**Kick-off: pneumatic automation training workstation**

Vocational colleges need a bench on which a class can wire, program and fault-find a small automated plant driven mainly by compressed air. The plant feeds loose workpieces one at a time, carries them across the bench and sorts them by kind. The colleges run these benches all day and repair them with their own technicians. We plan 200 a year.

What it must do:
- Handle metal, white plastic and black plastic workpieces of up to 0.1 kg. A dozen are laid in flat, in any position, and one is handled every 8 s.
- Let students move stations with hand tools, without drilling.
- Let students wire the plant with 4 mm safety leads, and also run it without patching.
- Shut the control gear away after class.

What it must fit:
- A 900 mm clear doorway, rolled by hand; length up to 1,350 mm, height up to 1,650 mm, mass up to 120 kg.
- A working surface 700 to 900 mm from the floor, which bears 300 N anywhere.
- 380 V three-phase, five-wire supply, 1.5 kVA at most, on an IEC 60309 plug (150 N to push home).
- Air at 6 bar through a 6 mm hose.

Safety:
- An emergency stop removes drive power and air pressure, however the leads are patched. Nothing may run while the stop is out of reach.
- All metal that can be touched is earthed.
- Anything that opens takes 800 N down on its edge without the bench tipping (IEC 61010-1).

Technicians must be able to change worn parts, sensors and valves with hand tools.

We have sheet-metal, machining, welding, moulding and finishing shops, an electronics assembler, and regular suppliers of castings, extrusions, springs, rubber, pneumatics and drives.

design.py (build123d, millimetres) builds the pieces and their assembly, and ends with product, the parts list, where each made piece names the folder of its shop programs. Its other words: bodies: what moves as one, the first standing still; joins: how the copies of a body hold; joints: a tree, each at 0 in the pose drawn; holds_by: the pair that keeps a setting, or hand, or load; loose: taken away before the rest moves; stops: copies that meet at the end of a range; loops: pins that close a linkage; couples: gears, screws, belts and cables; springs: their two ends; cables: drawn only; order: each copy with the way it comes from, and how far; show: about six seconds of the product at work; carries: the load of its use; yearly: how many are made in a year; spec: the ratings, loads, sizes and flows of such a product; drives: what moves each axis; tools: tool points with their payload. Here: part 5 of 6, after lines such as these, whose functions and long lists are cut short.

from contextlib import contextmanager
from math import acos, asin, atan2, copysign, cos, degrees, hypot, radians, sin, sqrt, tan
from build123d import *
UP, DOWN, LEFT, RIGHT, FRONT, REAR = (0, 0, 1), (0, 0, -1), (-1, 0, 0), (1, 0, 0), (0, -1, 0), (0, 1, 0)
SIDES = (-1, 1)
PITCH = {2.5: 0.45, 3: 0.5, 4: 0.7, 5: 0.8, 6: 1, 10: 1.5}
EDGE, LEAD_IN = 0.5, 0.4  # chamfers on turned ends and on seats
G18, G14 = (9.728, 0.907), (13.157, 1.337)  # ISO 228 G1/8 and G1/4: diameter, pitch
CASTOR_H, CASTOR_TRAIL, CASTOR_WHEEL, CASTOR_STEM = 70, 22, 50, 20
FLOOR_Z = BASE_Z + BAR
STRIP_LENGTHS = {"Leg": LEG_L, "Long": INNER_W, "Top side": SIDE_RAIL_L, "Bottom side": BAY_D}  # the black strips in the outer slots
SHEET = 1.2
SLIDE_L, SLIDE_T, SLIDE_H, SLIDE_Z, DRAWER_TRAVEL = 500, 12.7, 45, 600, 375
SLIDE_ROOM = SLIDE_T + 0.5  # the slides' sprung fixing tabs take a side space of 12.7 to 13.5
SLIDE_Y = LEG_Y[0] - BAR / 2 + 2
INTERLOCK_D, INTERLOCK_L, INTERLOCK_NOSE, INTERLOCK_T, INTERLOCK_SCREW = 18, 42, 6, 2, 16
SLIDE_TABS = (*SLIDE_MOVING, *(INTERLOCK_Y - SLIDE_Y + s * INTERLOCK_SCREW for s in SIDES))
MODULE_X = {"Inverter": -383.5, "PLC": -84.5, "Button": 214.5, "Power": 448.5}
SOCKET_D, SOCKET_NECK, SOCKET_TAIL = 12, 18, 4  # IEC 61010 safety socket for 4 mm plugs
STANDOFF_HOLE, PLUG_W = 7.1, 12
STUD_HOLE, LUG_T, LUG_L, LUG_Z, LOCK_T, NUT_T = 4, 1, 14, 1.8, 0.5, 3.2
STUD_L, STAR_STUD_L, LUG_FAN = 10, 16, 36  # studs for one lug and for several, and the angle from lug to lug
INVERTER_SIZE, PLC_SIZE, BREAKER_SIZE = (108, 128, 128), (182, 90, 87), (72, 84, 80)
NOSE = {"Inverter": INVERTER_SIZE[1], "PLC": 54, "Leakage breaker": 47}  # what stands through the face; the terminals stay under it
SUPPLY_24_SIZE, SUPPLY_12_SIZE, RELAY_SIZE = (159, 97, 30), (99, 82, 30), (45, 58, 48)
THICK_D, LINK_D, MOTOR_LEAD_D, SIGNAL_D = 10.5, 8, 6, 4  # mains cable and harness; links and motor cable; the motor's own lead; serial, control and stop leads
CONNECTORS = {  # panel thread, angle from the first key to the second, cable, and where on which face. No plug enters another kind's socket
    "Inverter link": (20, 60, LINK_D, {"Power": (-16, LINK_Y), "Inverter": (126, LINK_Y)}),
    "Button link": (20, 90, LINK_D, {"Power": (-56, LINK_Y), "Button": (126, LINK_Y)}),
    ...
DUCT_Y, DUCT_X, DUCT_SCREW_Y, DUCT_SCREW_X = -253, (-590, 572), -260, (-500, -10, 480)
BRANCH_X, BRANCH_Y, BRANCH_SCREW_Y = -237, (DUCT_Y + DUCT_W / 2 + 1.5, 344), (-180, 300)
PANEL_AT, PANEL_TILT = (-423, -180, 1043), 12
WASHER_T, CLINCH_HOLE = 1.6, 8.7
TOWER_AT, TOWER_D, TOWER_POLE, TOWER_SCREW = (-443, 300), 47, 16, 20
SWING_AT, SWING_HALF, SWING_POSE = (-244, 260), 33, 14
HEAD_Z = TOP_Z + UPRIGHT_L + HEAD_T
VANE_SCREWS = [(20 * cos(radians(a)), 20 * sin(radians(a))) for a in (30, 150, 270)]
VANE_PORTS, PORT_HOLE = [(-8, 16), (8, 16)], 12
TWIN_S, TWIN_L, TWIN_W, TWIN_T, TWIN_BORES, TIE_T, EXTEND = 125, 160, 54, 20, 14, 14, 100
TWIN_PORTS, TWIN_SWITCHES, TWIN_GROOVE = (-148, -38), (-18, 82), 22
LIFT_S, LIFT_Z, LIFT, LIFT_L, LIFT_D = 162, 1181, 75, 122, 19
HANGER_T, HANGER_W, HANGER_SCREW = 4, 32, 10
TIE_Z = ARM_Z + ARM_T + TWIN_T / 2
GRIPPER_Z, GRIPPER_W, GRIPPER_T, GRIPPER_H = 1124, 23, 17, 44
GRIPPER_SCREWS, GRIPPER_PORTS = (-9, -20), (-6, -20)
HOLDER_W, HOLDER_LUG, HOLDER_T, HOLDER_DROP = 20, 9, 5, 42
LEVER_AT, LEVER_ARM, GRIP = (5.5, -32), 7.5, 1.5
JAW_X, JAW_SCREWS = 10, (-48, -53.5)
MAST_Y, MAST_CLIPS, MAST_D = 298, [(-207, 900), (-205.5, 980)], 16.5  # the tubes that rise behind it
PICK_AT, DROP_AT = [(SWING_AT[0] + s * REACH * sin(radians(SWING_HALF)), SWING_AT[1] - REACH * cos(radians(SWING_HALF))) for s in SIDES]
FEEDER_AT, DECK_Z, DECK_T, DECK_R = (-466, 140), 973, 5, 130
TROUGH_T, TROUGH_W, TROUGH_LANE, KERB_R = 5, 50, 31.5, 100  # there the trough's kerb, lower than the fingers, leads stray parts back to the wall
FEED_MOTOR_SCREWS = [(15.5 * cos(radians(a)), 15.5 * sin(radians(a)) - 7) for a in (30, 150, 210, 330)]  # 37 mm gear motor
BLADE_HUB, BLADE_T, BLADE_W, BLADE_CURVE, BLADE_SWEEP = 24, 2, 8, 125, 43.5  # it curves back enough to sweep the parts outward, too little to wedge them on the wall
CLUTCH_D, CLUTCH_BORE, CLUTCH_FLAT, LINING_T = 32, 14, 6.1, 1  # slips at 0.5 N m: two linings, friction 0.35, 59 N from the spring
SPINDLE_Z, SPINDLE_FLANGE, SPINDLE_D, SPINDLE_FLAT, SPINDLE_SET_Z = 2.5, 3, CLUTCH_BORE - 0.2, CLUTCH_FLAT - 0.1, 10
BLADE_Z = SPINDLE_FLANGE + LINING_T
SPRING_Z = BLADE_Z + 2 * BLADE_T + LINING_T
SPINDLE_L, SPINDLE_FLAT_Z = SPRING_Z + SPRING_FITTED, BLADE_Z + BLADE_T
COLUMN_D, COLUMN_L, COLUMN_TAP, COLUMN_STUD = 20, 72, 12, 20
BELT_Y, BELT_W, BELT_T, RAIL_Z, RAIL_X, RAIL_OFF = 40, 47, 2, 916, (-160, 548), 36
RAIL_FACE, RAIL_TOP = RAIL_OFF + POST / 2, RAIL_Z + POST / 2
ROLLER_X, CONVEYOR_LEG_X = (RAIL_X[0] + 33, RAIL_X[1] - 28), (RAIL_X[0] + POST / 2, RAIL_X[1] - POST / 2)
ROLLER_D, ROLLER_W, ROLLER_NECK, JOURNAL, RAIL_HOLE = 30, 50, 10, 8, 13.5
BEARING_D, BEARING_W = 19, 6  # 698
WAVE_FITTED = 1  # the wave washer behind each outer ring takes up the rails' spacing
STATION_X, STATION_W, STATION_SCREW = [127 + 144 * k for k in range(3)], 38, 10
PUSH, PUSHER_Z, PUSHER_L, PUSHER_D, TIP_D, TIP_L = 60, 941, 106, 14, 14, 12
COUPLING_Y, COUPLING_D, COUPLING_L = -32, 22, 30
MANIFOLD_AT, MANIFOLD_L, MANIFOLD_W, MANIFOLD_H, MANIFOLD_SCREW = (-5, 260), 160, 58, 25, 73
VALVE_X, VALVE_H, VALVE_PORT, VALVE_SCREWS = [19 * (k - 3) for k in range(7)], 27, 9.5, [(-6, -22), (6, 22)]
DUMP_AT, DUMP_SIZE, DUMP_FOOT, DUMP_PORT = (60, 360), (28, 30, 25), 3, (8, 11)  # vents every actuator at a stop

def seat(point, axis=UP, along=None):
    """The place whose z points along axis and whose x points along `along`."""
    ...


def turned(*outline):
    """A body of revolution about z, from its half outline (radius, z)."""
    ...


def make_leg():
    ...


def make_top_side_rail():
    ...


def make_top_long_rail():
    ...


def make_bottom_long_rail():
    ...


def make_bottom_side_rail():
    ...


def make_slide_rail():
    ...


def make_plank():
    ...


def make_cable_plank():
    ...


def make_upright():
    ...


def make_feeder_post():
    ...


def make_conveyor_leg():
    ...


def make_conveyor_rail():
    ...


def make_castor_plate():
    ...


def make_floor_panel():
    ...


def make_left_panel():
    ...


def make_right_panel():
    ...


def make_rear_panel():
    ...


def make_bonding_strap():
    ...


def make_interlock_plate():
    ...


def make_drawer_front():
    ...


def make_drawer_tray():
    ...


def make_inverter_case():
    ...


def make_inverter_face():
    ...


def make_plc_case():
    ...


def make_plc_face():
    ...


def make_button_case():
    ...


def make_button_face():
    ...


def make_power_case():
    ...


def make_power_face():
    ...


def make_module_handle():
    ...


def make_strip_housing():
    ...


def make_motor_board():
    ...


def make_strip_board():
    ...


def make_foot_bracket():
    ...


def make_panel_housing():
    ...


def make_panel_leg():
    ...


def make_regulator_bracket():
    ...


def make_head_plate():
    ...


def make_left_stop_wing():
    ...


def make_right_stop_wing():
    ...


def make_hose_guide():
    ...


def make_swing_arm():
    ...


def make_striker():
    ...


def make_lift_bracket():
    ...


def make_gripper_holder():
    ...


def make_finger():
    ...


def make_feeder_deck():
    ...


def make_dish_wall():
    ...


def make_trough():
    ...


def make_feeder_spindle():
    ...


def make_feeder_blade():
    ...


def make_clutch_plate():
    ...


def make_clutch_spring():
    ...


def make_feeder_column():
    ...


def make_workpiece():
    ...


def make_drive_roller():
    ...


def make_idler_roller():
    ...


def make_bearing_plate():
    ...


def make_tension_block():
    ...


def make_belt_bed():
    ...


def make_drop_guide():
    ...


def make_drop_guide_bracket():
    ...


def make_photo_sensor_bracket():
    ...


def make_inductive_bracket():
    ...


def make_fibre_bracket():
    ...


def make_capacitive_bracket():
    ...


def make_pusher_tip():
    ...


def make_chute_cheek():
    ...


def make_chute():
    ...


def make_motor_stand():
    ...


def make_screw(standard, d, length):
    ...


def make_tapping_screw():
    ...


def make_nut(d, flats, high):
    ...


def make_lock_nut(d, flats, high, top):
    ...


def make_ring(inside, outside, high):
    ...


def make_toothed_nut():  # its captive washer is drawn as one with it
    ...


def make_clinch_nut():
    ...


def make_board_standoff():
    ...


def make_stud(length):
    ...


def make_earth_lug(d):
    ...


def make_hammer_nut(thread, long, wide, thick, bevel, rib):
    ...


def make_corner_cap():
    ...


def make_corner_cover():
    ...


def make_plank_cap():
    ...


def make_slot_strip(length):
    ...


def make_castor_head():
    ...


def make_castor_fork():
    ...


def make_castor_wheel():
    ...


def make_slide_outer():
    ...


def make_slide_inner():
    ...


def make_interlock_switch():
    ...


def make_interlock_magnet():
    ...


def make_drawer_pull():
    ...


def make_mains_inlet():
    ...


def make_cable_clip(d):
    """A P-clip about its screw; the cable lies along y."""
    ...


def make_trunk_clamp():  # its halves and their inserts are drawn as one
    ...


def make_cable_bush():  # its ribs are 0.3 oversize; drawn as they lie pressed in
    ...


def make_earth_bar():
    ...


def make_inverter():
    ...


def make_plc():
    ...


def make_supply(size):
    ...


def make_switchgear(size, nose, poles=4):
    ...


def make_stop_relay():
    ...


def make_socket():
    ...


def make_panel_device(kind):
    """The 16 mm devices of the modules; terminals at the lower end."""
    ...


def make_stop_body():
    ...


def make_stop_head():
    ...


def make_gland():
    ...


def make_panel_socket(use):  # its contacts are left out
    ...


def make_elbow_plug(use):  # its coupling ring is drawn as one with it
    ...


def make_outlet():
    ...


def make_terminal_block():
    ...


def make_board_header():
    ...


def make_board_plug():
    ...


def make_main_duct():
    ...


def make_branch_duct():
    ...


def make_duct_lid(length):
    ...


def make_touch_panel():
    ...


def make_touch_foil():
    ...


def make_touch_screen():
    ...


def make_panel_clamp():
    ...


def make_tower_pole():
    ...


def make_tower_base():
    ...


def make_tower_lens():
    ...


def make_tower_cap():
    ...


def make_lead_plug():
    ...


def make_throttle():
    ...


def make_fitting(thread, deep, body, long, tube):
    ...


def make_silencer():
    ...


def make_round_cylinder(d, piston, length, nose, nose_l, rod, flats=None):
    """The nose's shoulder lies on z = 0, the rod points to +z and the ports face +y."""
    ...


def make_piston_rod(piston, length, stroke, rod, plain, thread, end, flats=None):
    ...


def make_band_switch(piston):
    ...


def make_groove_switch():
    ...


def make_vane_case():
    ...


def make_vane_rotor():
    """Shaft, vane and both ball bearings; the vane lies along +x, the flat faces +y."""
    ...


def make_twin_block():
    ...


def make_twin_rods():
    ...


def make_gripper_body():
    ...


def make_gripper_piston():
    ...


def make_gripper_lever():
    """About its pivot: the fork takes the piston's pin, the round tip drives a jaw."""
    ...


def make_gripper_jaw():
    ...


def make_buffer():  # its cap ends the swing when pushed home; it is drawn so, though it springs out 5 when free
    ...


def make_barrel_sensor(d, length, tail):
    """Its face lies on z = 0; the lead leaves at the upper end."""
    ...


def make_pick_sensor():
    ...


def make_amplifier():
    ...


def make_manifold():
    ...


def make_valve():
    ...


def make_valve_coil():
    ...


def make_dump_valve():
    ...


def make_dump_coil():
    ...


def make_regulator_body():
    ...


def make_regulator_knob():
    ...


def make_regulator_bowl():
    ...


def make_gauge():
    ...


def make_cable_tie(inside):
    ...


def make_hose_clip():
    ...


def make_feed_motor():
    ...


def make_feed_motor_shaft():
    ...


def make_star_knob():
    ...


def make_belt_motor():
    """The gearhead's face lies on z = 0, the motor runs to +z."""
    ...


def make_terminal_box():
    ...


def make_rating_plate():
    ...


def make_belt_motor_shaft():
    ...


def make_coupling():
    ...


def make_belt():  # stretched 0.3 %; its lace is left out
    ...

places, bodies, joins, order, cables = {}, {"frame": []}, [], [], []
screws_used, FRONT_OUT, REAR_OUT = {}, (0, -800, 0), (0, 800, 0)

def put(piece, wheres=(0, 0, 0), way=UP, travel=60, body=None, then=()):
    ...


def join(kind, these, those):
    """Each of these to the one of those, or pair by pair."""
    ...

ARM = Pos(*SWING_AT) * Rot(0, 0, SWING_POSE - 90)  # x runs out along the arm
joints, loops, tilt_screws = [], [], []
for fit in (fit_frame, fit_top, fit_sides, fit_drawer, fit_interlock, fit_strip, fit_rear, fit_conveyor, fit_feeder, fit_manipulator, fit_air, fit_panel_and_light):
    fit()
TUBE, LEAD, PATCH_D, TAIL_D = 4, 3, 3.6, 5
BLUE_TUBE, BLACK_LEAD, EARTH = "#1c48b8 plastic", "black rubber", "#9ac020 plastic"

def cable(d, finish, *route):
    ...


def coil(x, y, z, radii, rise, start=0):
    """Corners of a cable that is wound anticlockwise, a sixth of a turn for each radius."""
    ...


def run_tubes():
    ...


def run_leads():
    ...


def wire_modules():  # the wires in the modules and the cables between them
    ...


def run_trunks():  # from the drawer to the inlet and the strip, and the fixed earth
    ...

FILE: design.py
SPARE_LEADS = [  # plug leads that lie in the bay
    ("Teal", [(-520, 20), (-500, -45), (-420, -15), (-410, 100), (-490, 150), (-500, 215)]),
    ("Red", [(-315, 35), (-390, 70), (-450, 130), (-470, 215), (-420, 280)]),
    ("Black", [(-320, 190), (-315, 85), (-385, 50), (-450, 150), (-395, 250)]),
    ("Yellow", [(-445, 105), (-400, 150), (-370, 225), (-410, 225), (-450, 205)]),
    ("Blue", [(-318, 90), (-340, 135), (-280, 155), (-250, 230), (-235, 270)]),
    ("Yellow", [(-150, 165), (-200, 230), (-150, 310), (-25, 295), (-25, 205), (-85, 130)]),
    ("Black", [(-240, 110), (-280, 150), (-190, 165), (-110, 100), (-45, 65), (75, 135), (25, 190)]),
    ("Black", [(-30, 150), (-30, 90), (65, 20), (140, 80), (115, 220), (120, 265)]),
    ("Red", [(150, 220), (90, 215), (50, 275), (-15, 260), (-40, 250)]),
    ("Yellow", [(20, 105), (70, 105), (150, 110), (225, 140), (215, 250)]),
    ("Teal", [(-120, 215), (-120, 265), (-200, 300), (-300, 290), (-340, 200), (-250, 190), (-215, 200)]),
    ("Red", [(-290, 245), (-335, 225), (-350, 300), (-200, 310), (-90, 300), (-60, 290)]),
    ("Black", [(-175, 255), (-170, 200), (-290, 110), (-420, 190), (-300, 270), (-130, 180), (-20, 120), (115, 160), (105, 185)]),
    ("Blue", [(-485, 285), (-455, 250), (-380, 170), (-250, 215), (-100, 250), (-15, 236), (20, 236)]),
    ("Red", [(-85, 85), (-125, 110), (-215, 240), (-110, 290), (30, 170), (150, 170), (160, 280)]),
    ("Black", [(-535, 130), (-545, 190), (-440, 300), (-280, 220), (-160, 280), (-10, 310), (20, 300)])]
PLUG_TONES = {"Teal": "#1f6f6a", "Red": "#b02028", "Black": "#181818", "Yellow": "#c9a820", "Blue": "#2458a8"}


def fill_bay():
    floor = FLOOR_Z + SHEET
    for n, (colour, line) in enumerate(SPARE_LEADS):
        tails = []
        for end, before in ((line[0], line[1]), (line[-1], line[-2])):
            way = (Vector(end) - Vector(before)).normalized()
            tails.append([Vector(*end, floor + PLUG_W / 2) - way * back for back in (0, 8)])
            join("rests", put(f"{colour} plug", seat(Vector(*end, floor) - way, UP, way), UP, 60, then=[FRONT_OUT]), ["Floor panel-1"])
        cable(PATCH_D, f"{PLUG_TONES[colour]} plastic", *tails[0], *[(x, y, floor + PLUG_W + 4 + 4 * (n % 4)) for x, y in line[1:-1]], *tails[1][::-1])
    cable(4, "#4c4a48 plastic", *coil(-185, -27, floor + 2, [r for r in (64, 60, 56, 52, 48, 44, 40, 36, 38, 43, 48, 53, 58, 62) for _ in range(6)], 0.9))  # the programming lead
    cable(6, BLUE_TUBE, (400, 190, floor + 30), (440, 110, floor + 20), (435, -20, floor + 3), (320, -65, floor + 3), (205, 40, floor + 3),
          *coil(385, 165, floor + 3, [165, 150, 150, 155, 150, 145, 150, 135, 125, 135, 140, 130, 130, 115, 105, 120, 130], 7, 170))  # the supply hose


SHEATH_END, SLACK_Z = 90, 380
for fit in (run_tubes, run_leads, wire_modules, run_trunks, fill_bay):
    fit()
LOOSE = {
    **{f"{colour} plug": {"bought": "4 mm safety plug of a test lead, 1 m", "finish": f"{tone} plastic", "material": "PA6", "grams": 7} for colour, tone in PLUG_TONES.items()},
    **{piece: {"bought": f"nylon cable tie 2.5 x {length}, cut short", "finish": "white plastic", "material": "PA6", "grams": 0.2} for piece, length in (("Cable tie", 100), ("Mast cable tie", 150))}}


def copies(name, piece):
    return [where * piece for where in places[name]]


if __name__ == "__main__":
    assembly = Compound(children=[
        *copies("Leg", make_leg()),  # Leg
        *copies("Bottom long rail", make_bottom_long_rail()),  # Bottom long rail
        *copies("Bottom side rail", make_bottom_side_rail()),  # Bottom side rail
        *copies("Cap screw M6x40", make_screw("ISO4762", 6, 40)),  # Cap screw M6x40
        *copies("Hammer nut M6", make_hammer_nut(6, 16, 7.8, 4.2, 1.8, 1.6)),  # Hammer nut M6
        *copies("Castor plate", make_castor_plate()),  # Castor plate
        *copies("Cap screw M6x12", make_screw("ISO4762", 6, 12)),  # Cap screw M6x12
        *copies("Cap screw M6x16", make_screw("ISO4762", 6, 16)),  # Cap screw M6x16
        *copies("Castor head", make_castor_head()),  # Castor head
        *copies("Castor fork", make_castor_fork()),  # Castor fork
        *copies("Castor wheel", make_castor_wheel()),  # Castor wheel
        *copies("Lock nut M10", make_lock_nut(10, 16, 8.4, 11.4)),  # Lock nut M10
        *copies("Floor panel", make_floor_panel()),  # Floor panel
        *copies("Earth stud", make_stud(STUD_L)),  # Earth stud
        *copies("Earth star stud", make_stud(STAR_STUD_L)),  # Earth star stud
        *copies("Earth lug M4", make_earth_lug(4)),  # Earth lug M4
        *copies("Toothed nut M4", make_toothed_nut()),  # Toothed nut M4
        *copies("Top side rail", make_top_side_rail()),  # Top side rail
        *copies("Top long rail", make_top_long_rail()),  # Top long rail
        *copies("Corner cap", make_corner_cap()),  # Corner cap
        *copies("Corner cover", make_corner_cover()),  # Corner cover
        *copies("Plank", make_plank()),  # Plank
        *copies("Sprung nut M5", make_hammer_nut(5, 10, 5.8, 3.1, 1, 1.3)),  # Sprung nut M5
        *copies("Plank cap", make_plank_cap()),  # Plank cap
        *copies("Cap screw M5x30", make_screw("ISO4762", 5, 30)),  # Cap screw M5x30
        *copies("Cable plank", make_cable_plank()),  # Cable plank
        *copies("Left panel", make_left_panel()),  # Left panel
        *copies("Button screw M6x8", make_screw("ISO7380", 6, 8)),  # Button screw M6x8
        *copies("Button screw M6x10", make_screw("ISO7380", 6, 10)),  # Button screw M6x10
        *copies("Slide rail", make_slide_rail()),  # Slide rail
        *copies("Right panel", make_right_panel()),  # Right panel
        *copies("Leg strip", make_slot_strip(STRIP_LENGTHS["Leg"])),  # Leg strip
        *copies("Long strip", make_slot_strip(STRIP_LENGTHS["Long"])),  # Long strip
        *copies("Top side strip", make_slot_strip(STRIP_LENGTHS["Top side"])),  # Top side strip
        *copies("Bottom side strip", make_slot_strip(STRIP_LENGTHS["Bottom side"])),  # Bottom side strip
        *copies("Hammer nut M4", make_hammer_nut(4, 16, 7.8, 4.2, 1.8, 1.6)),  # Hammer nut M4
        *copies("Slide outer", make_slide_outer()),  # Slide outer
        *copies("Slide inner", make_slide_inner()),  # Slide inner
        *copies("Button screw M4x8", make_screw("ISO7380", 4, 8)),  # Button screw M4x8
        *copies("Drawer tray", make_drawer_tray()),  # Drawer tray
        *copies("Drawer front", make_drawer_front()),  # Drawer front
        *copies("Drawer pull", make_drawer_pull()),  # Drawer pull
        *copies("Clip stud", make_stud(STUD_L)),  # Clip stud
        *copies("Button screw M4x6", make_screw("ISO7380", 4, 6)),  # Button screw M4x6
        *copies("Inverter case", make_inverter_case()),  # Inverter case
        *copies("Standoff M4x8", make_ring(4, STANDOFF_HOLE, 8)),  # Standoff M4x8
        *copies("Inverter", make_inverter()),  # Inverter
        *copies("Inverter face", make_inverter_face()),  # Inverter face
        *copies("Red socket", make_socket()),  # Red socket
        *copies("Yellow socket", make_socket()),  # Yellow socket
        *copies("Green socket", make_socket()),  # Green socket
        *copies("Inverter link socket", make_panel_socket("Inverter link")),  # Inverter link socket
        *copies("Button link socket", make_panel_socket("Button link")),  # Button link socket
        *copies("PLC link socket", make_panel_socket("PLC link")),  # PLC link socket
        *copies("Output socket", make_panel_socket("Output")),  # Output socket
        *copies("Harness socket", make_panel_socket("Harness")),  # Harness socket
        *copies("Serial socket", make_panel_socket("Serial")),  # Serial socket
        *copies("Dump socket", make_panel_socket("Dump")),  # Dump socket
        *copies("Interlock socket", make_panel_socket("Interlock")),  # Interlock socket
        *copies("Control socket", make_panel_socket("Control")),  # Control socket
        *copies("Gland nut", make_nut(20, 26, 6)),  # Gland nut
        *copies("Module handle", make_module_handle()),  # Module handle
        *copies("Button screw M3x8", make_screw("ISO7380", 3, 8)),  # Button screw M3x8
        *copies("Speed knob", make_panel_device("knob")),  # Speed knob
        *copies("Ring nut M16", make_nut(16, 19, 4)),  # Ring nut M16
        *copies("Tapping screw", make_tapping_screw()),  # Tapping screw
        *copies("PLC case", make_plc_case()),  # PLC case
        *copies("Standoff M4x45", make_ring(4, STANDOFF_HOLE, 45)),  # Standoff M4x45
        *copies("PLC", make_plc()),  # PLC
        *copies("PLC face", make_plc_face()),  # PLC face
        *copies("Ring nut M30", make_nut(30, 35, 7)),  # Ring nut M30
        *copies("Button case", make_button_case()),  # Button case
        *copies("24 V supply", make_supply(SUPPLY_24_SIZE)),  # 24 V supply
        *copies("12 V supply", make_supply(SUPPLY_12_SIZE)),  # 12 V supply
        *copies("Stop relay", make_stop_relay()),  # Stop relay
        *copies("Button face", make_button_face()),  # Button face
        *copies("Black socket", make_socket()),  # Black socket
        *copies("Yellow lamp", make_panel_device("lamp")),  # Yellow lamp
        *copies("Yellow button", make_panel_device("button")),  # Yellow button
        *copies("Green lamp", make_panel_device("lamp")),  # Green lamp
        *copies("Green button", make_panel_device("button")),  # Green button
        *copies("Red lamp", make_panel_device("lamp")),  # Red lamp
        *copies("Red button", make_panel_device("button")),  # Red button
        *copies("Selector", make_panel_device("selector")),  # Selector
        *copies("Buzzer", make_panel_device("buzzer")),  # Buzzer
        *copies("Reset button", make_panel_device("button")),  # Reset button
        *copies("24 V fuse holder", make_panel_device("fuse")),  # 24 V fuse holder
        *copies("Stop button", make_stop_body()),  # Stop button
        *copies("Stop button head", make_stop_head()),  # Stop button head
        *copies("Ring nut M22", make_nut(22, 27, 6)),  # Ring nut M22
        *copies("Power case", make_power_case()),  # Power case
        *copies("Standoff M4x35", make_ring(4, STANDOFF_HOLE, 35)),  # Standoff M4x35
        *copies("Leakage breaker", make_switchgear(BREAKER_SIZE, NOSE["Leakage breaker"])),  # Leakage breaker
        *copies("Stop contactor", make_switchgear(RELAY_SIZE, 32)),  # Stop contactor
        *copies("Power face", make_power_face()),  # Power face
        *copies("Cable gland", make_gland()),  # Cable gland
        *copies("Fuse holder", make_panel_device("fuse")),  # Fuse holder
        *copies("Outlet fuse holder", make_panel_device("fuse")),  # Outlet fuse holder
        *copies("Outlet", make_outlet()),  # Outlet
        *copies("Inverter link plug", make_elbow_plug("Inverter link")),  # Inverter link plug
        *copies("Button link plug", make_elbow_plug("Button link")),  # Button link plug
        *copies("PLC link plug", make_elbow_plug("PLC link")),  # PLC link plug
        *copies("Output plug", make_elbow_plug("Output")),  # Output plug
        *copies("Harness plug", make_elbow_plug("Harness")),  # Harness plug
        *copies("Serial plug", make_elbow_plug("Serial")),  # Serial plug
        *copies("Dump plug", make_elbow_plug("Dump")),  # Dump plug
        *copies("Interlock plug", make_elbow_plug("Interlock")),  # Interlock plug
        *copies("Control plug", make_elbow_plug("Control")),  # Control plug
        *copies("Interlock magnet", make_interlock_magnet()),  # Interlock magnet
        *copies("Interlock plate", make_interlock_plate()),  # Interlock plate
        *copies("Interlock switch", make_interlock_switch()),  # Interlock switch
        *copies("Cable clip 4", make_cable_clip(SIGNAL_D)),  # Cable clip 4
        *copies("Cable clip 8", make_cable_clip(LINK_D)),  # Cable clip 8
        *copies("Cable clip 10.5", make_cable_clip(THICK_D)),  # Cable clip 10.5
        *copies("Lock nut M4", make_lock_nut(4, 7, 3.2, 5)),  # Lock nut M4
        *copies("Hammer nut M5", make_hammer_nut(5, 10, 5.8, 3.1, 1, 1.3)),  # Hammer nut M5
        *copies("Strip housing", make_strip_housing()),  # Strip housing
        *copies("Board standoff", make_board_standoff()),  # Board standoff
        *copies("Terminal block", make_terminal_block()),  # Terminal block
        *copies("Strip board", make_strip_board()),  # Strip board
        *copies("Board header", make_board_header()),  # Board header
        *copies("Board plug", make_board_plug()),  # Board plug
        *copies("Motor board", make_motor_board()),  # Motor board
        *copies("Washer M5", make_ring(5.3, 10, 1)),  # Washer M5
        *copies("Cap screw M5x8", make_screw("ISO4762", 5, 8)),  # Cap screw M5x8
        *copies("Main duct", make_main_duct()),  # Main duct
        *copies("Button screw M5x6", make_screw("ISO7380", 5, 6)),  # Button screw M5x6
        *copies("Cable bush", make_cable_bush()),  # Cable bush
        *copies("Branch duct", make_branch_duct()),  # Branch duct
        *copies("Cable clip 6", make_cable_clip(MOTOR_LEAD_D)),  # Cable clip 6
        *copies("Trunk clamp", make_trunk_clamp()),  # Trunk clamp
        *copies("Cap screw M5x20", make_screw("ISO4762", 5, 20)),  # Cap screw M5x20
        *copies("Lock washer M3", make_ring(3.2, 6, LOCK_T)),  # Lock washer M3
        *copies("Lock washer M4", make_ring(4.3, 8, LOCK_T)),  # Lock washer M4
        *copies("Lock washer M5", make_ring(5.3, 10, LOCK_T)),  # Lock washer M5
        *copies("Bonding strap", make_bonding_strap()),  # Bonding strap
        *copies("Earth bar", make_earth_bar()),  # Earth bar
        *copies("Cap screw M5x14", make_screw("ISO4762", 5, 14)),  # Cap screw M5x14
        *copies("Main duct lid", make_duct_lid(DUCT_X[1] - DUCT_X[0])),  # Main duct lid
        *copies("Branch duct lid", make_duct_lid(BRANCH_Y[1] - BRANCH_Y[0])),  # Branch duct lid
        *copies("Rear panel", make_rear_panel()),  # Rear panel
        *copies("Mains inlet", make_mains_inlet()),  # Mains inlet
        *copies("Button screw M4x10", make_screw("ISO7380", 4, 10)),  # Button screw M4x10
        *copies("Lock washer M6", make_ring(6.4, 11, LOCK_T)),  # Lock washer M6
        *copies("Conveyor leg", make_conveyor_leg()),  # Conveyor leg
        *copies("Foot bracket", make_foot_bracket()),  # Foot bracket
        *copies("Conveyor rail", make_conveyor_rail()),  # Conveyor rail
        *copies("Button screw M5x30", make_screw("ISO7380", 5, 30)),  # Button screw M5x30
        *copies("Idler roller", make_idler_roller()),  # Idler roller
        *copies("Drive roller", make_drive_roller()),  # Drive roller
        *copies("Belt", make_belt()),  # Belt
        *copies("Photo sensor bracket", make_photo_sensor_bracket()),  # Photo sensor bracket
        *copies("Belt bed", make_belt_bed()),  # Belt bed
        *copies("Button screw M5x10", make_screw("ISO7380", 5, 10)),  # Button screw M5x10
        *copies("Chute", make_chute()),  # Chute

        *copies("Chute cheek", make_chute_cheek()),  # Chute cheek
        *copies("Cap screw M5x25", make_screw("ISO4762", 5, 25)),  # Cap screw M5x25
        *copies("Bearing plate", make_bearing_plate()),  # Bearing plate
        *copies("Wave washer", make_ring(14.5, 18.6, WAVE_FITTED)),  # Wave washer
        *copies("Bearing outer ring", make_ring(11.7, BEARING_D, BEARING_W)),  # Bearing outer ring
        *copies("Bearing inner ring", make_ring(JOURNAL, 11.5, BEARING_W)),  # Bearing inner ring
        *copies("Tension block", make_tension_block()),  # Tension block
        *copies("Cap screw M4x40", make_screw("ISO4762", 4, 40)),  # Cap screw M4x40
        *copies("Drop guide bracket", make_drop_guide_bracket()),  # Drop guide bracket
        *copies("Cap screw M5x18", make_screw("ISO4762", 5, 18)),  # Cap screw M5x18
        *copies("Metal part", make_workpiece()),  # Metal part
        *copies("Black part", make_workpiece()),  # Black part
        *copies("Drop guide", make_drop_guide()),  # Drop guide
        *copies("Cap screw M4x30", make_screw("ISO4762", 4, 30)),  # Cap screw M4x30
        *copies("Sensor nut M18", make_nut(18, 22, 5)),  # Sensor nut M18
        *copies("Drop sensor", make_barrel_sensor(18, 70, 12)),  # Drop sensor
        *copies("Inductive bracket", make_inductive_bracket()),  # Inductive bracket
        *copies("Pusher cylinder", make_round_cylinder(PUSHER_D, 10, PUSHER_L, 8, 8, 4)),  # Pusher cylinder
        *copies("Pusher rod", make_piston_rod(10, PUSHER_L, PUSH, 4, 13, 4, 28)),  # Pusher rod
        *copies("Pusher switch", make_band_switch(10)),  # Pusher switch
        *copies("Thin nut M8x1", make_nut(8, 13, 4)),  # Thin nut M8x1
        *copies("Thin nut M4", make_nut(4, 7, 2)),  # Thin nut M4
        *copies("Pusher tip", make_pusher_tip()),  # Pusher tip
        *copies("Throttle", make_throttle()),  # Throttle
        *copies("Inductive sensor", make_barrel_sensor(12, 72, 14)),  # Inductive sensor
        *copies("Thin nut M12x1", make_nut(12, 18, 6)),  # Thin nut M12x1
        *copies("Fibre bracket", make_fibre_bracket()),  # Fibre bracket
        *copies("Fibre sensor", make_barrel_sensor(6, 34, 7)),  # Fibre sensor
        *copies("Thin nut M6x0.75", make_nut(6, 10, 3)),  # Thin nut M6x0.75
        *copies("Capacitive bracket", make_capacitive_bracket()),  # Capacitive bracket
        *copies("Capacitive sensor", make_barrel_sensor(12, 50, 12)),  # Capacitive sensor
        *copies("Fibre amplifier", make_amplifier()),  # Fibre amplifier
        *copies("Coupling", make_coupling()),  # Coupling
        *copies("Motor stand", make_motor_stand()),  # Motor stand
        *copies("Cap screw M5x10", make_screw("ISO4762", 5, 10)),  # Cap screw M5x10
        *copies("Belt motor", make_belt_motor()),  # Belt motor
        *copies("Motor terminal box", make_terminal_box()),  # Motor terminal box
        *copies("Motor rating plate", make_rating_plate()),  # Motor rating plate
        *copies("Belt motor shaft", make_belt_motor_shaft()),  # Belt motor shaft
        *copies("Cap screw M5x65", make_screw("ISO4762", 5, 65)),  # Cap screw M5x65
        *copies("Nut M5", make_nut(5, 8, 4.7)),  # Nut M5
        *copies("Set screw M4x6", make_screw("ISO4026", 4, 6)),  # Set screw M4x6
        *copies("Feeder post", make_feeder_post()),  # Feeder post
        *copies("Feeder deck", make_feeder_deck()),  # Feeder deck
        *copies("Dish wall", make_dish_wall()),  # Dish wall
        *copies("Feeder motor", make_feed_motor()),  # Feeder motor
        *copies("Feeder motor shaft", make_feed_motor_shaft()),  # Feeder motor shaft
        *copies("Trough", make_trough()),  # Trough
        *copies("Pick sensor", make_pick_sensor()),  # Pick sensor
        *copies("Cap screw M3x20", make_screw("ISO4762", 3, 20)),  # Cap screw M3x20
        *copies("Countersunk screw M5x16", make_screw("ISO10642", 5, 16)),  # Countersunk screw M5x16
        *copies("Feeder spindle", make_feeder_spindle()),  # Feeder spindle
        *copies("Set screw M4x4", make_screw("ISO4026", 4, 4)),  # Set screw M4x4
        *copies("Friction washer", make_ring(CLUTCH_BORE, CLUTCH_D, LINING_T)),  # Friction washer
        *copies("Feeder blade", make_feeder_blade()),  # Feeder blade
        *copies("Clutch plate", make_clutch_plate()),  # Clutch plate
        *copies("Clutch spring", make_clutch_spring()),  # Clutch spring
        *copies("Column stud", turned((0, 0), (2.5, 0), (2.5, -COLUMN_STUD), (0, -COLUMN_STUD))),  # Column stud
        *copies("Feeder column", make_feeder_column()),  # Feeder column
        *copies("Feeder knob", make_star_knob()),  # Feeder knob
        *copies("White part", make_workpiece()),  # White part
        *copies("Upright", make_upright()),  # Upright
        *copies("Hose guide", make_hose_guide()),  # Hose guide
        *copies("Cap screw M5x6", make_screw("ISO4762", 5, 6)),  # Cap screw M5x6
        *copies("Hose clip", make_hose_clip()),  # Hose clip
        *copies("Head plate", make_head_plate()),  # Head plate
        *copies("Swing actuator", make_vane_case()),  # Swing actuator
        *copies("Swing rotor", make_vane_rotor()),  # Swing rotor
        *copies("Cap screw M4x16", make_screw("ISO4762", 4, 16)),  # Cap screw M4x16
        *copies("Straight throttle", make_fitting(5, 3.5, 9, 32, 4)),  # Straight throttle
        *copies("Cap screw M5x16", make_screw("ISO4762", 5, 16)),  # Cap screw M5x16
        *copies("Left stop wing", make_left_stop_wing()),  # Left stop wing
        *copies("Cap screw M4x12", make_screw("ISO4762", 4, 12)),  # Cap screw M4x12
        *copies("Swing sensor", make_barrel_sensor(8, 42, 8)),  # Swing sensor
        *copies("Buffer", make_buffer()),  # Buffer
        *copies("Right stop wing", make_right_stop_wing()),  # Right stop wing
        *copies("Swing arm", make_swing_arm()),  # Swing arm
        *copies("Striker", make_striker()),  # Striker
        *copies("Set screw M5x10", make_screw("ISO4026", 5, 10)),  # Set screw M5x10
        *copies("Twin cylinder", make_twin_block()),  # Twin cylinder
        *copies("Twin rods", make_twin_rods()),  # Twin rods
        *copies("Twin switch", make_groove_switch()),  # Twin switch
        *copies("Cap screw M4x25", make_screw("ISO4762", 4, 25)),  # Cap screw M4x25
        *copies("Lift bracket", make_lift_bracket()),  # Lift bracket
        *copies("Cap screw M4x10", make_screw("ISO4762", 4, 10)),  # Cap screw M4x10
        *copies("Lift cylinder", make_round_cylinder(LIFT_D, 16, LIFT_L, 10, 9, 6, flats=5.2)),  # Lift cylinder
        *copies("Lift rod", make_piston_rod(16, LIFT_L, LIFT, 6, 41, 5, 56, flats=5.2)),  # Lift rod
        *copies("Lift switch", make_band_switch(16)),  # Lift switch
        *copies("Thin nut M10x1", make_nut(10, 16, 5)),  # Thin nut M10x1
        *copies("Thin nut M5", make_nut(5, 8, 2.5)),  # Thin nut M5
        *copies("Gripper holder", make_gripper_holder()),  # Gripper holder
        *copies("Gripper body", make_gripper_body()),  # Gripper body
        *copies("Gripper piston", make_gripper_piston()),  # Gripper piston
        *copies("Gripper switch", make_groove_switch()),  # Gripper switch
        *copies("Gripper lever", make_gripper_lever()),  # Gripper lever
        *copies("Gripper jaw", make_gripper_jaw()),  # Gripper jaw
        *copies("Finger", make_finger()),  # Finger
        *copies("Cap screw M2.5x16", make_screw("ISO4762", 2.5, 16)),  # Cap screw M2.5x16
        *copies("Cap screw M3x10", make_screw("ISO4762", 3, 10)),  # Cap screw M3x10
        *copies("Manifold", make_manifold()),  # Manifold
        *copies("Supply fitting G1/8", make_fitting(G18[0], 6, 13, 18, 6)),  # Supply fitting G1/8
        *copies("Silencer", make_silencer()),  # Silencer
        *copies("Double valve", make_valve()),  # Double valve
        *copies("Double valve coil", make_valve_coil()),  # Double valve coil
        *copies("Single valve", make_valve()),  # Single valve
        *copies("Single valve coil", make_valve_coil()),  # Single valve coil
        *copies("Cap screw M3x35", make_screw("ISO4762", 3, 35)),  # Cap screw M3x35
        *copies("Valve fitting", make_fitting(G18[0], 6, 12, 16, 4)),  # Valve fitting
        *copies("Dump valve", make_dump_valve()),  # Dump valve
        *copies("Dump valve coil", make_dump_coil()),  # Dump valve coil
        *copies("Regulator bracket", make_regulator_bracket()),  # Regulator bracket
        *copies("Regulator", make_regulator_body()),  # Regulator
        *copies("Regulator knob", make_regulator_knob()),  # Regulator knob
        *copies("Regulator bowl", make_regulator_bowl()),  # Regulator bowl
        *copies("Gauge", make_gauge()),  # Gauge
        *copies("Supply fitting G1/4", make_fitting(G14[0], 8, 16, 26, 6)),  # Supply fitting G1/4
        *copies("Tower pole", make_tower_pole()),  # Tower pole
        *copies("Tower base", make_tower_base()),  # Tower base
        *copies("Tower green", make_tower_lens()),  # Tower green
        *copies("Tower ring", make_ring(TOWER_D - 6, TOWER_D, 4)),  # Tower ring
        *copies("Tower red", make_tower_lens()),  # Tower red
        *copies("Tower cap", make_tower_cap()),  # Tower cap
        *copies("Panel leg", make_panel_leg()),  # Panel leg
        *copies("Panel housing", make_panel_housing()),  # Panel housing
        *copies("Clinch nut", make_clinch_nut()),  # Clinch nut
        *copies("Touch panel", make_touch_panel()),  # Touch panel
        *copies("Touch foil", make_touch_foil()),  # Touch foil
        *copies("Touch screen", make_touch_screen()),  # Touch screen
        *copies("Panel clamp", make_panel_clamp()),  # Panel clamp
        *copies("Cap screw M4x20", make_screw("ISO4762", 4, 20)),  # Cap screw M4x20
        *copies("Washer M6", make_ring(6.4, 12, WASHER_T)),  # Washer M6
        *copies("Button screw M6x12", make_screw("ISO7380", 6, 12)),  # Button screw M6x12
        *copies("Mast cable tie", make_cable_tie(MAST_D)),  # Mast cable tie
        *copies("Cable tie", make_cable_tie(13)),  # Cable tie
        *copies("Teal plug", make_lead_plug()),  # Teal plug
        *copies("Red plug", make_lead_plug()),  # Red plug
        *copies("Black plug", make_lead_plug()),  # Black plug
        *copies("Yellow plug", make_lead_plug()),  # Yellow plug
        *copies("Blue plug", make_lead_plug()),  # Blue plug
    ])


def made(name, material, finish, **more):
    return {"folder": name.lower().replace(" ", "_"), "material": material, "finish": finish, **more}


def unit(name, finish, material, grams, *threads):
    return {"bought": name, "finish": finish, "material": material, "grams": grams, **({"threads": list(threads)} if threads else {})}


def female(d, start, axis, depth, pitch=None):
    return {"male": False, "d": d, "pitch": pitch or PITCH[d], "from": list(start), "to": list(Vector(start) + Vector(axis) * depth)}


def male(d, z0, z1, pitch=None):
    return {"male": True, "d": d, "pitch": pitch or PITCH[d], "from": [0, 0, z0], "to": [0, 0, z1]}


CREAM, WHITE, GREY, DARK, BLUE = "#dcd9bf paint", "#f4f2e8 paint", "#b4b9b6 paint", "#55585a paint", "#9db0e6 plastic"
MADE = {
    ("aluminium 6063-T6", "aluminium"): ["Leg", "Top side rail", "Top long rail", "Bottom long rail", "Bottom side rail", "Slide rail", "Plank", "Cable plank", "Upright", "Feeder post", "Conveyor leg", "Conveyor rail"],
    ("steel DC01", CREAM): ["Floor panel", "Left panel", "Right panel", "Rear panel", "Drawer front", "Drawer tray", *(f"{name} {part}" for name in MODULE_X for part in ("case", "face"))],
    ("steel DC01", WHITE): ["Strip housing"],
    ("steel DC01", GREY): ["Panel housing", "Panel leg"],
    ("steel DC01", DARK): ["Left stop wing", "Right stop wing"],
    ("steel DC01", "zinc steel"): ["Foot bracket", "Regulator bracket", "Hose guide", "Lift bracket", "Drop guide bracket", "Photo sensor bracket", "Inductive bracket", "Fibre bracket", "Capacitive bracket",
                                   "Bonding strap", "Interlock plate"],
    ("steel DC01", "#8d9094 paint"): ["Motor stand"],
    ("mild steel S235", "zinc steel"): ["Castor plate", "Striker"],
    ("steel C45", "blackened steel"): ["Drive roller", "Idler roller", "Feeder spindle"],
    ("stainless steel 304", "stainless steel"): ["Module handle", "Feeder blade", "Clutch plate", "Chute"],
    ("spring steel", "steel"): ["Clutch spring"],
    ("aluminium 5052-H32", "aluminium"): ["Feeder deck", "Dish wall", "Trough", "Belt bed"],
    ("aluminium 6061-T6", "aluminium"): ["Head plate", "Swing arm", "Finger", "Feeder column", "Bearing plate", "Tension block"],
    ("acetal (POM)", "#f3efc0 plastic"): ["Drop guide"],
    ("acetal (POM)", "black plastic"): ["Chute cheek"],
    ("FR4", "green"): ["Strip board", "Motor board"]}
CASTOR, SLIDE = "braked swivel castor 50 mm, rubber tyre, M10 x 20 stem, 50 kg", "ball-bearing drawer slide 45 x 500, opens 375, 45 kg, side space 12.7 to 13.5, with detents when shut and right out"
SOCKET, STOP, TOUCH = "4 mm safety socket, snap-in for panels to 1.8, solder tail, 24 A, 1000 V", "emergency stop switch 22 mm, latching mushroom head, 2 NC", "7 inch colour touch display, 24 V 7 W"
TOWER, REGULATOR = "tower light 47 mm, red and green, 24 V 4 W, on a pole", "pressure regulator valve with filter, G1/4, 0.5 to 8.5 bar, 40 um"
VANE, TWIN = "vane rotary air actuator 180 deg, ball bearings, 0.7 N m at 5 bar", "twin-rod air cylinder 15 x 100, magnetic piston, 175 N at 5 bar"
LIFTER, PUSHER = "round air cylinder 16 x 75, non-rotating rod, magnetic piston, 100 N at 5 bar", "round air cylinder 10 x 60, magnetic piston, 39 N at 5 bar"
HAND = "parallel gripper air cylinder, bore 10, stroke 4, with a reed switch"
FEED_MOTOR, BELT_MOTOR = "gear motor 37 mm, 24 V 5 W, 200:1, 15 rpm, 1 N m", "three-phase gear motor, 80 mm frame, 380 V 25 W, 36:1, 40 rpm, 3.5 N m"
VALVES = {"Double": "pneumatic solenoid valve 5/2, G1/8, 24 V DC 3 W, two coils, for a manifold", "Single": "pneumatic solenoid valve 5/2, G1/8, 24 V DC 3 W, spring return, for a manifold"}
DUMP = "pneumatic solenoid valve 3/2, G1/8, 24 V DC 3 W with suppressor, shut and venting when off"
SHELLS = {16: (1, "7 poles, 24 V 3 A"), 20: (1.5, "6 poles and leading earth, finger-safe, 400 V 10 A"), 30: (1.5, "37 poles, 24 V 3 A")}  # pitch of the panel thread, and contacts
CODE_COLOURS = {"Inverter link": "red", "Button link": "blue", "PLC link": "grey", "Dump": "yellow", "Interlock": "orange", "Control": "green"}
NECK_16, ARM_OUT = male(16, -16, 0, 1), tuple(Vector(RIGHT).rotate(Axis.Z, SWING_POSE - 90))


def on_arm(*point):
    return [round(v, 3) for v in (ARM * Pos(*point)).position]


def on_spindle(z):
    return [*FEEDER_AT, DECK_Z + SPINDLE_Z + z]


def connector_pair(use):
    d, code, _, _ = CONNECTORS[use]
    (pitch, poles), finish = SHELLS[d], f"{CODE_COLOURS.get(use, 'black')} plastic"
    return {f"{use} socket": unit(f"circular panel socket M{d}, keys {code} deg apart, {poles}", finish, "PA6 V0", d - 8, male(d, -10, 0, pitch), male(d - 2, 3, 13, 1)),
            f"{use} plug": unit(f"circular elbow plug with cord grip, keys {code} deg apart, {poles}", finish, "PA6 V0", d, female(d - 2, (0, 0, 4), UP, 9, 1))}


def cylinder_ports(d, length):
    return [female(5, (0, d / 2, z), FRONT, 4) for z in (-6, 6 - length)]


product = {
    "name": "Pneumatic automation training workstation",
    "yearly": 200,
    "pieces": {
        **{name: made(name, *kind) for kind, names in MADE.items() for name in names},
        "Metal part": made("Metal part", "aluminium 6061-T6", "aluminium"),
        "Pusher tip": made("Pusher tip", "aluminium 6061-T6", "aluminium", threads=[female(4, (0, 0, 0), UP, TIP_L)]),
        "Gripper holder": made("Gripper holder", "aluminium 6061-T6", "aluminium", threads=[female(5, (0, 0, 0), UP, HOLDER_LUG)]),
        "White part": made("Plastic part", "acetal (POM)", "white plastic"),
        "Black part": made("Plastic part", "acetal (POM)", "black plastic"),
        **{name: {"bought": f"{standard} M{d}x{length}", "finish": "zinc steel"} for name, (standard, d, length) in screws_used.items()},
        **{f"Thin nut {size}": {"bought": f"ISO4035 {size}"} for size in ("M4", "M5", "M6x0.75", "M8x1", "M10x1", "M12x1")},
        **{f"Standoff M4x{high}": {"bought": f"STANDOFF M4x{high}"} for high in (8, 35, 45)},
        "Tapping screw": {"bought": "TAPPING 2.9x6.5"},
        **{f"Washer M{d}": {"bought": f"ISO7089 M{d}"} for d in (5, 6)},
        **{f"Lock nut M{d}": {"bought": f"ISO10511 M{d}"} for d in (4, 10)},
        "Nut M5": {"bought": "ISO4032 M5"},
        "Toothed nut M4": unit("Keps nut M4, with captive toothed ring", "zinc steel", "mild steel", 1, female(4, (0, 0, LOCK_T), UP, NUT_T)),
        **{f"{use} stud": {"bought": f"STUD M4x{length}"} for use, length in (("Earth", STUD_L), ("Earth star", STAR_STUD_L), ("Clip", STUD_L))},
        "Earth lug M4": unit("crimp earth lug with teeth, M4, for 1.5 mm2, tinned", "nickel", "copper", 1),
        "Earth bar": unit("earth terminal bar, 4 ways to 4 mm2", "brass", "brass", 40),
        **{f"Lock washer M{d}": unit(f"toothed lock washer M{d}, DIN 6798 A", "zinc steel", "spring steel", {3: 0.08, 4: 0.14, 5: 0.2, 6: 0.25}[d]) for d in (3, 4, 5, 6)},
        "Board standoff": unit("self-clinching standoff M3 x 18, blind, steel", WHITE, "mild steel", 2.5, female(3, (0, 0, -SOCKET_NECK), UP, 9)),  # coated with the housing
        "Clinch nut": {"bought": "CLINCH M6"},
        "Bearing outer ring": {"bought": "BEARING 698"},
        "Bearing inner ring": {"bought": "BEARING 698"},
        "Hammer nut M5": unit("hammer nut for profile 20, slot 6, M5, steel, serrated", "zinc steel", "mild steel", 1, female(5, (0, 0, 1.3), DOWN, 4.4)),
        "Sprung nut M5": unit("self-holding hammer nut for profile 20, slot 6, M5, steel", "zinc steel", "mild steel", 1, female(5, (0, 0, 1.3), DOWN, 4.4)),  # its leaf spring is left out
        **{f"Hammer nut M{d}": unit(f"hammer nut for slot 8, M{d}, steel, serrated", "zinc steel", "mild steel", 3, female(d, (0, 0, 1.6), DOWN, 5.8)) for d in (4, 6)},
        "Corner cap": unit("cube corner connector for two profiles 35 x 35, die-cast, black", "#2b2d30 paint", "aluminium", 98),
        "Corner cover": unit("square cover cap for a cube connector 35", "#2b2d30 plastic", "PP", 1.2),
        "Plank cap": unit("end cap for profile 20 x 80", "black plastic", "PP", 4),
        **{f"{where} strip": unit(f"cover strip for slot 8, {length:.0f} long", "#1c1810 plastic", "PVC", round(length / 60)) for where, length in STRIP_LENGTHS.items()},
        "Castor head": unit(CASTOR, "zinc steel", "zinc steel", 45, male(10, 0, CASTOR_STEM)),
        "Castor fork": unit(CASTOR, "zinc steel", "zinc steel", 75),
        "Castor wheel": unit(CASTOR, "#3a3030 rubber", "rubber", 35),
        "Slide outer": unit(SLIDE, "zinc steel", "zinc steel", 380),
        "Slide inner": unit(SLIDE, "zinc steel", "zinc steel", 260, *(female(4, (SLIDE_ROOM, y, 0), LEFT, 4) for y in SLIDE_TABS)),
        "Interlock switch": unit("coded magnetic safety reed switch M18 x 1, closed within 6 mm of its magnet, 24 V 0.5 A, two-wire, fails open on overcurrent", "red plastic", "PBT-GF30", 20, male(INTERLOCK_D, EDGE, INTERLOCK_L - 6, 1)),
        "Interlock magnet": unit("coded actuator magnet 20 x 5, with a sunk hole for M4", "red plastic", "PBT-GF30", 6),
        "Drawer pull": unit("recessed drawer pull 114 x 44, snap-in for panels to 1.5", "#bdb4b2 plastic", "ABS", 18),
        "Mains inlet": unit("IEC 60309 panel inlet, 3P+N+PE, 380 V 16 A, with rear shroud and cord grip", "red plastic", "PA6", 150),
        **{f"Cable clip {d:g}": unit(f"P-clip, cable clamp for {d:g} mm, 12 wide", "black plastic", "PA6", 1) for d in (THICK_D, LINK_D, MOTOR_LEAD_D, SIGNAL_D)},
        "Trunk clamp": unit("split cable entry with strain relief, for six cables of 3 to 11 mm", "black plastic", "PA6", 25),
        "Cable bush": unit("cable grommet bush for a 25 mm hole, 21 long", "black plastic", "PA6", 2),
        "Hose clip": unit("self-adhesive clip for a 16 mm bundle", "white plastic", "PA6", 2),
        "Inverter": unit("frequency inverter, three-phase 380 V, 0.75 kW", "#33363b plastic", "PC-ABS V0", 1400),
        "PLC": unit("PLC, 24 inputs, 24 relay outputs, RS-485, 230 V 35 W", "#d8d6cc plastic", "PC-ABS V0", 850),
        "24 V supply": unit("enclosed power supply 230 V to 24 V 6 A 150 W", "aluminium", "aluminium", 480),
        "12 V supply": unit("enclosed power supply 230 V to 12 V 2 A 25 W", "aluminium", "aluminium", 230),
        "Stop relay": unit("relay, 2 NO 24 V DC 6 A, coil 24 V DC 1 W with suppressor, screw terminals", "grey plastic", "PA6-GF30 V0", 70),
        "Stop contactor": unit("mini contactor, 3 poles 380 V 9 A and 1 NO auxiliary, coil 24 V DC 3 W with suppressor", "grey plastic", "PA6-GF30 V0", 220),
        "Leakage breaker": unit("main switch: circuit breaker with overcurrent and residual-current trip (RCBO), 3P+N, 380 V 10 A curve C, 30 mA", "white plastic", "PA6-GF30 V0", 480),
        **{f"{colour} socket": unit(SOCKET, f"{tone} plastic", "PA6", 4.5) for colour, tone in (("Green", "#2f9670"), ("Red", "red"), ("Yellow", "yellow"), ("Black", "black"))},
        **{f"{colour} lamp": unit("signal lamp 16 mm, LED, 24 V", f"{colour.lower()} plastic", "PC", 9, NECK_16) for colour in ("Yellow", "Green", "Red")},
        **{f"{colour} button": unit("push button 16 mm, 1 NO, 24 V 3 A", f"{colour.lower()} plastic", "PC", 10, NECK_16) for colour in ("Yellow", "Green", "Red")},
        "Reset button": unit("push button 16 mm, 1 NO, 24 V 3 A", "blue plastic", "PC", 10, NECK_16),
        "Selector": unit("selector switch 16 mm, 2 positions, 24 V 3 A", "black plastic", "PA6", 12, NECK_16),
        "Buzzer": unit("panel buzzer 16 mm, 24 V", "black plastic", "PA6", 10, NECK_16),
        "Speed knob": unit("panel potentiometer 1 k with knob, 16 mm", "black plastic", "PA6", 20, NECK_16),
        "Fuse holder": unit("panel fuse holder 16 mm with fuse 4 A 500 V", "black plastic", "bakelite", 14, NECK_16),
        "Outlet fuse holder": unit("panel fuse holder 16 mm with fuse 2 A 250 V", "black plastic", "bakelite", 14, NECK_16),
        "24 V fuse holder": unit("panel fuse holder 16 mm with slow fuse 2 A", "black plastic", "bakelite", 14, NECK_16),
        "Stop button": unit(STOP, "yellow plastic", "PA6", 42, male(22, -14, 0, 1.5)),
        "Stop button head": unit(STOP, "red plastic", "PA6", 14),
        **{f"Ring nut M{d}": unit(f"ring nut M{d} x {pitch}, plastic", "black plastic", "PA6", grams, female(d, (0, 0, 0), UP, high, pitch)) for d, pitch, high, grams in ((16, 1, 4, 1), (22, 1.5, 6, 3), (30, 1.5, 7, 4))},
        "Cable gland": unit("cable gland M20 x 1.5, cable 6 to 12 mm, nylon", "grey plastic", "PA6", 9, male(20, -9, 0, 1.5)),
        "Gland nut": unit("lock nut M20 x 1.5, nylon", "grey plastic", "PA6", 2, female(20, (0, 0, 0), UP, 6, 1.5)),
        **{name: piece for use in CONNECTORS for name, piece in connector_pair(use).items()},
        **{f"Board {half}": unit("keyed wire-to-board connector, 9 poles, 2.5 mm pitch, angled, 3 A", "white plastic", "PA6 V0", 1) for half in ("header", "plug")},
        "Outlet": unit("double socket outlet, snap-in for panels to 1.8, 250 V 10 A", "#c9cbc4 plastic", "PC V0", 120),
        "Terminal block": unit("feed-through terminal block, snap-in for panels to 1.8, 14 poles, 11.2 mm pitch, sleeved solder pins, 400 V 16 A", "#ff7440 plastic", "PA6 V0", 88),
        "Main duct": unit("slotted wiring duct 30 x 40, 1162 long", BLUE, "PVC", 190),
        "Branch duct": unit("slotted wiring duct 30 x 40, 580 long", BLUE, "PVC", 95),
        "Main duct lid": unit("lid for wiring duct 30, 1162 long", BLUE, "PVC", 70),
        "Branch duct lid": unit("lid for wiring duct 30, 580 long", BLUE, "PVC", 35),
        "Touch panel": unit(TOUCH, "#63686b plastic", "PC-ABS V0", 700),
        "Touch foil": unit(TOUCH, "#9997a6 plastic", "PC", 15),
        "Touch screen": unit(TOUCH, "#555866 plastic", "glass", 60),
        "Panel clamp": unit("mounting clamp for a touch panel, M4", "zinc steel", "mild steel", 6, female(4, (0, 6, -3), UP, 6)),
        "Tower pole": unit(TOWER, "aluminium", "aluminium", 110),
        **{f"Tower {part}": unit(TOWER, finish, "PC", grams) for part, finish, grams in (("base", "#eeeacf plastic", 40), ("green", "#0f9f45 plastic", 35), ("ring", "chrome", 2), ("red", "#ae2228 plastic", 35), ("cap", "#eeeacf plastic", 8))},
        "Throttle": unit("one-way flow control elbow M5, 4 mm tube", "#e9e7e0 plastic", "PBT-GF30", 7, male(5, -3.5, 0)),
        "Straight throttle": unit("one-way flow control, straight, M5, 4 mm tube", "black plastic", "PBT-GF30", 7, male(5, -3.5, 0)),
        "Valve fitting": unit("push-in pneumatic fitting G1/8, 4 mm tube, straight, 10 bar", "nickel", "brass", 7, male(G18[0], -6, 0, G18[1])),
        "Supply fitting G1/8": unit("push-in pneumatic fitting G1/8, 6 mm tube, straight, 10 bar", "nickel", "brass", 8, male(G18[0], -6, 0, G18[1])),
        "Supply fitting G1/4": unit("push-in air fitting G1/4, 6 mm tube, long body", "black plastic", "brass", 15, male(G14[0], -8, 0, G14[1])),
        "Silencer": unit("sintered exhaust silencer G1/8", "brass", "sintered bronze", 7, male(G18[0], -6, 0, G18[1])),
        "Manifold": unit("valve manifold, 7 places, G1/8", "aluminium", "aluminium", 480, *(female(G18[0], (MANIFOLD_L / 2, y, 11), LEFT, 8, G18[1]) for y in (-15, 15)),
                         *(female(3, (x + dx, y, MANIFOLD_H), DOWN, 10) for x in VALVE_X for dx, y in VALVE_SCREWS)),
        **{f"{kind} valve": unit(name, "aluminium", "aluminium", 65, *(female(G18[0], (0, s * VALVE_PORT, VALVE_H), DOWN, 8, G18[1]) for s in SIDES)) for kind, name in VALVES.items()},
        **{f"{kind} valve coil": unit(name, "black plastic", "PA6", 60) for kind, name in VALVES.items()},
        "Dump valve": unit(DUMP, "aluminium", "aluminium", 55, female(G18[0], (0, 0, DUMP_SIZE[2]), DOWN, 8, G18[1]),
                           *(female(G18[0], (DUMP_SIZE[0] / 2, s * DUMP_PORT[0], DUMP_PORT[1]), LEFT, 8, G18[1]) for s in SIDES)),
        "Dump valve coil": unit(DUMP, "black plastic", "PA6", 60),
        "Regulator": unit(REGULATOR, "#8a8c8c paint", "aluminium", 150, male(30, 20, 32, 1.5), female(10, (0, 0, 32), DOWN, 16, 1), female(32, (0, 0, -20), UP, 9, 1.5), female(G18[0], (0, -20, 0), REAR, 9, G18[1]), *(female(G14[0], (20 * s, 0, 0), (-s, 0, 0), 10, G14[1]) for s in SIDES)),
        "Regulator knob": unit(REGULATOR, "black plastic", "acetal", 30, male(10, 20, 32, 1)),
        "Regulator bowl": unit(REGULATOR, "clear", "PC", 25, male(32, -20, -12, 1.5)),
        "Gauge": unit("pressure gauge 40 mm, 0 to 10 bar, rear G1/8", "#d9dae2 plastic", "steel", 55, male(G18[0], -8, 0, G18[1])),
        "Swing actuator": unit(VANE, "#a9a7a2 paint", "aluminium", 260, *(female(4, (*p, 0), UP, 9) for p in VANE_SCREWS), *(female(5, (*p, 0), UP, 5) for p in VANE_PORTS)),
        "Swing rotor": unit(VANE, "steel", "steel", 75),
        "Buffer": unit("hydraulic shock absorber M8 x 1 with stop collar, stroke 5, 1 J", "blackened steel", "steel", 14, male(8, 5, 48, 1)),
        "Swing sensor": unit("inductive proximity sensor M8 x 1, senses 2 mm, 24 V, three-wire", "nickel", "brass", 15, male(8, 3, 34, 1)),
        "Twin cylinder": unit(TWIN, "aluminium", "aluminium", 340, *(female(5, (x, -TWIN_GROOVE, TWIN_T / 2), DOWN, 4.5) for x in TWIN_PORTS)),
        "Twin rods": unit(TWIN, "chrome", "steel", 150, *(female(4, (TIE_T, s * HANGER_SCREW, 0), LEFT, 9) for s in SIDES)),
        "Twin switch": unit("reed switch with a groove clip, 24 V, two-wire", "black plastic", "PBT-GF30", 4),
        "Lift cylinder": unit(LIFTER, "stainless steel", "stainless steel 304", 62, male(10, 0, 9, 1), *cylinder_ports(LIFT_D, LIFT_L)),
        "Lift rod": unit(LIFTER, "chrome", "stainless steel 304", 34, male(5, 41, 56)),
        "Lift switch": unit("reed switch on a band clip for a 16 mm bore, 24 V, two-wire", "black plastic", "PBT-GF30", 5),
        "Gripper body": unit(HAND, "aluminium", "aluminium", 34, *(female(3, (GRIPPER_W / 2, 0, z), LEFT, 5.5) for z in GRIPPER_SCREWS), *(female(5, (0, -GRIPPER_T / 2, z), REAR, 4) for z in GRIPPER_PORTS)),
        "Gripper piston": unit(HAND, "steel", "stainless steel 304", 5),
        "Gripper lever": unit(HAND, "steel", "stainless steel 420", 0.6),
        "Gripper jaw": unit(HAND, "steel", "stainless steel 420", 6, *(female(2.5, (JAW_X, 0, z), LEFT, 6.5) for z in JAW_SCREWS)),
        "Gripper switch": unit(HAND, "black plastic", "PBT-GF30", 4),
        "Pusher cylinder": unit(PUSHER, "stainless steel", "stainless steel 304", 30, male(8, 0, 8, 1), *cylinder_ports(PUSHER_D, PUSHER_L)),
        "Pusher rod": unit(PUSHER, "chrome", "stainless steel 304", 13, male(4, 13, 28)),
        "Pusher switch": unit("reed switch on a band clip for a 10 mm bore, 24 V, two-wire", "#7f9fd0 plastic", "PBT-GF30", 4),
        "Drop sensor": unit("diffuse photoelectric sensor M18 x 1, 24 V, three-wire", "#f0c232 plastic", "ABS", 30, male(18, 3, 58, 1)),
        "Sensor nut M18": unit("sensor nut M18 x 1, plastic", "black plastic", "PA6", 2, female(18, (0, 0, 0), UP, 5, 1)),
        "Inductive sensor": unit("inductive proximity sensor M12 x 1, senses all metals at 4 mm, 24 V, three-wire", "nickel", "brass", 35, male(12, 3, 58, 1)),
        "Capacitive sensor": unit("capacitive proximity sensor M12 x 1, adjustable to 8 mm, 24 V, three-wire", "#4f97b5 plastic", "PBT-GF30", 18, male(12, 3, 38, 1)),
        "Fibre sensor": unit("diffuse fibre-optic head M6 x 0.75", "nickel", "brass", 6, male(6, 3, 27, 0.75)),
        "Fibre amplifier": unit("fibre-optic amplifier, 24 V, with mounting foot", "#3a3a40 plastic", "PC", 60),
        "Pick sensor": unit("photoelectric sensor 31 x 20 x 11 with background suppression, 24 V, three-wire", "black plastic", "PBT-GF30", 12),
        "Feeder motor": unit(FEED_MOTOR, "zinc steel", "steel", 175, *(female(3, (*p, 0), DOWN, 4) for p in FEED_MOTOR_SCREWS)),
        "Feeder motor shaft": unit(FEED_MOTOR, "steel", "steel", 7),
        "Friction washer": unit("friction lining for a slip clutch, 14 x 32 x 1", "#4a3a2c plastic", "bakelite", 1),
        "Column stud": {"bought": f"ROD M5x{COLUMN_STUD}"},
        "Feeder knob": unit("star knob 27, M5 x 10 stud", "black plastic", "PA6", 7, male(5, -10, 0)),
        "Belt motor": unit(BELT_MOTOR, "#7d7b76 paint", "aluminium", 2100),
        "Motor terminal box": unit(BELT_MOTOR, "#26282a plastic", "PA6-GF30 V0", 70),
        "Motor rating plate": unit(BELT_MOTOR, "aluminium", "aluminium", 1),
        "Wave washer": unit("wave spring washer for a 698 bearing, 14.5 x 18.6, 2 high when free, 20 N at 1", "steel", "spring steel", 0.2),  # drawn as the room it takes
        "Belt motor shaft": unit(BELT_MOTOR, "steel", "steel", 35),
        "Coupling": unit("slit shaft coupling 22 x 30, bores 8 and 10, 6 N m", "aluminium", "aluminium", 24, *(female(4, (0, COUPLING_D / 2, 9 * s), FRONT, 6.5) for s in SIDES)),
        "Belt": unit("PVC conveyor belt 1384 x 47 x 2, closed by a plastic lace", "#4a4845 rubber", "rubber", 165),
        **LOOSE},
    "bodies": bodies,
    "joins": joins,
    "joints": [
        {"name": "swing", "type": "hinge", "on": "frame", "moves": "arm", "at": on_arm(0, 0, HEAD_Z + 59), "axis": UP, "range": [-SWING_HALF - SWING_POSE, SWING_HALF - SWING_POSE]},
        {"name": "extend", "type": "slide", "on": "arm", "moves": "slide", "at": on_arm(TWIN_S, 0, TIE_Z), "axis": ARM_OUT, "range": [0, EXTEND]},
        {"name": "lift", "type": "slide", "on": "slide", "moves": "lift", "at": on_arm(LIFT_S, 0, LIFT_Z), "axis": DOWN, "range": [0, LIFT]},
        {"name": "grip", "type": "slide", "on": "lift", "moves": "grip piston", "at": on_arm(LIFT_S, 0, GRIPPER_Z - 13), "axis": UP, "range": [0, GRIP]},
        {"name": "feeder", "type": "hinge", "on": "frame", "moves": "spindle", "at": [*FEEDER_AT, DECK_Z - DECK_T], "axis": UP},
        {"name": "clutch", "type": "hinge", "on": "spindle", "moves": "blade", "at": on_spindle(BLADE_Z + BLADE_T / 2), "axis": UP, "holds_by": ["Friction washer-2", "Feeder blade-1"]},
        {"name": "part", "type": "slide", "on": "frame", "moves": "part", "at": [*PICK_AT, DECK_Z + TROUGH_T / 2], "axis": UP, "range": [0, LIFT], "loose": True},  # the workpiece in the nest
        {"name": "belt", "type": "hinge", "on": "frame", "moves": "drive roller", "at": [ROLLER_X[1], BELT_Y, RAIL_Z], "axis": REAR},
        {"name": "idler", "type": "hinge", "on": "frame", "moves": "idler", "at": [ROLLER_X[0], BELT_Y, RAIL_Z], "axis": REAR},
        *({"name": f"pusher {k + 1}", "type": "slide", "on": "frame", "moves": f"pusher {k + 1}", "at": [x, BELT_Y - RAIL_FACE, PUSHER_Z], "axis": REAR, "range": [0, PUSH]} for k, x in enumerate(STATION_X)),
        {"name": "drawer", "type": "slide", "on": "frame", "moves": "drawer", "at": [0, SLIDE_Y, SLIDE_Z], "axis": FRONT, "range": [0, DRAWER_TRAVEL]},
        {"name": "panel tilt", "type": "hinge", "on": "frame", "moves": "panel", "at": PANEL_AT, "axis": RIGHT, "range": [-PANEL_TILT, PANEL_TILT], "holds_by": ["Washer M6-1", "Panel housing-1"]},
        *joints],
    "loops": loops,
    "springs": [{"copy": "Clutch spring-1", "from": ["spindle", on_spindle(SPRING_Z)], "to": ["spindle", on_spindle(SPINDLE_L)]}],
    "couples": [{"follows": "idler", "drive": "belt", "between": ["Idler roller-1", "Drive roller-1"], "belt": "Belt-1"}],
    "stops": [{"joint": "swing", "at": s * SWING_HALF - SWING_POSE, "between": ["Striker-1", f"Buffer-{k + 1}"]} for k, s in enumerate(SIDES)]
    + [{"joint": "drawer", "at": end, "between": ["Slide inner-1", "Slide outer-1"]} for end in (0, DRAWER_TRAVEL)]
    + [{"joint": "panel tilt", "at": s * PANEL_TILT, "between": [tilt_screws[0], "Panel leg-1"]} for s in SIDES],
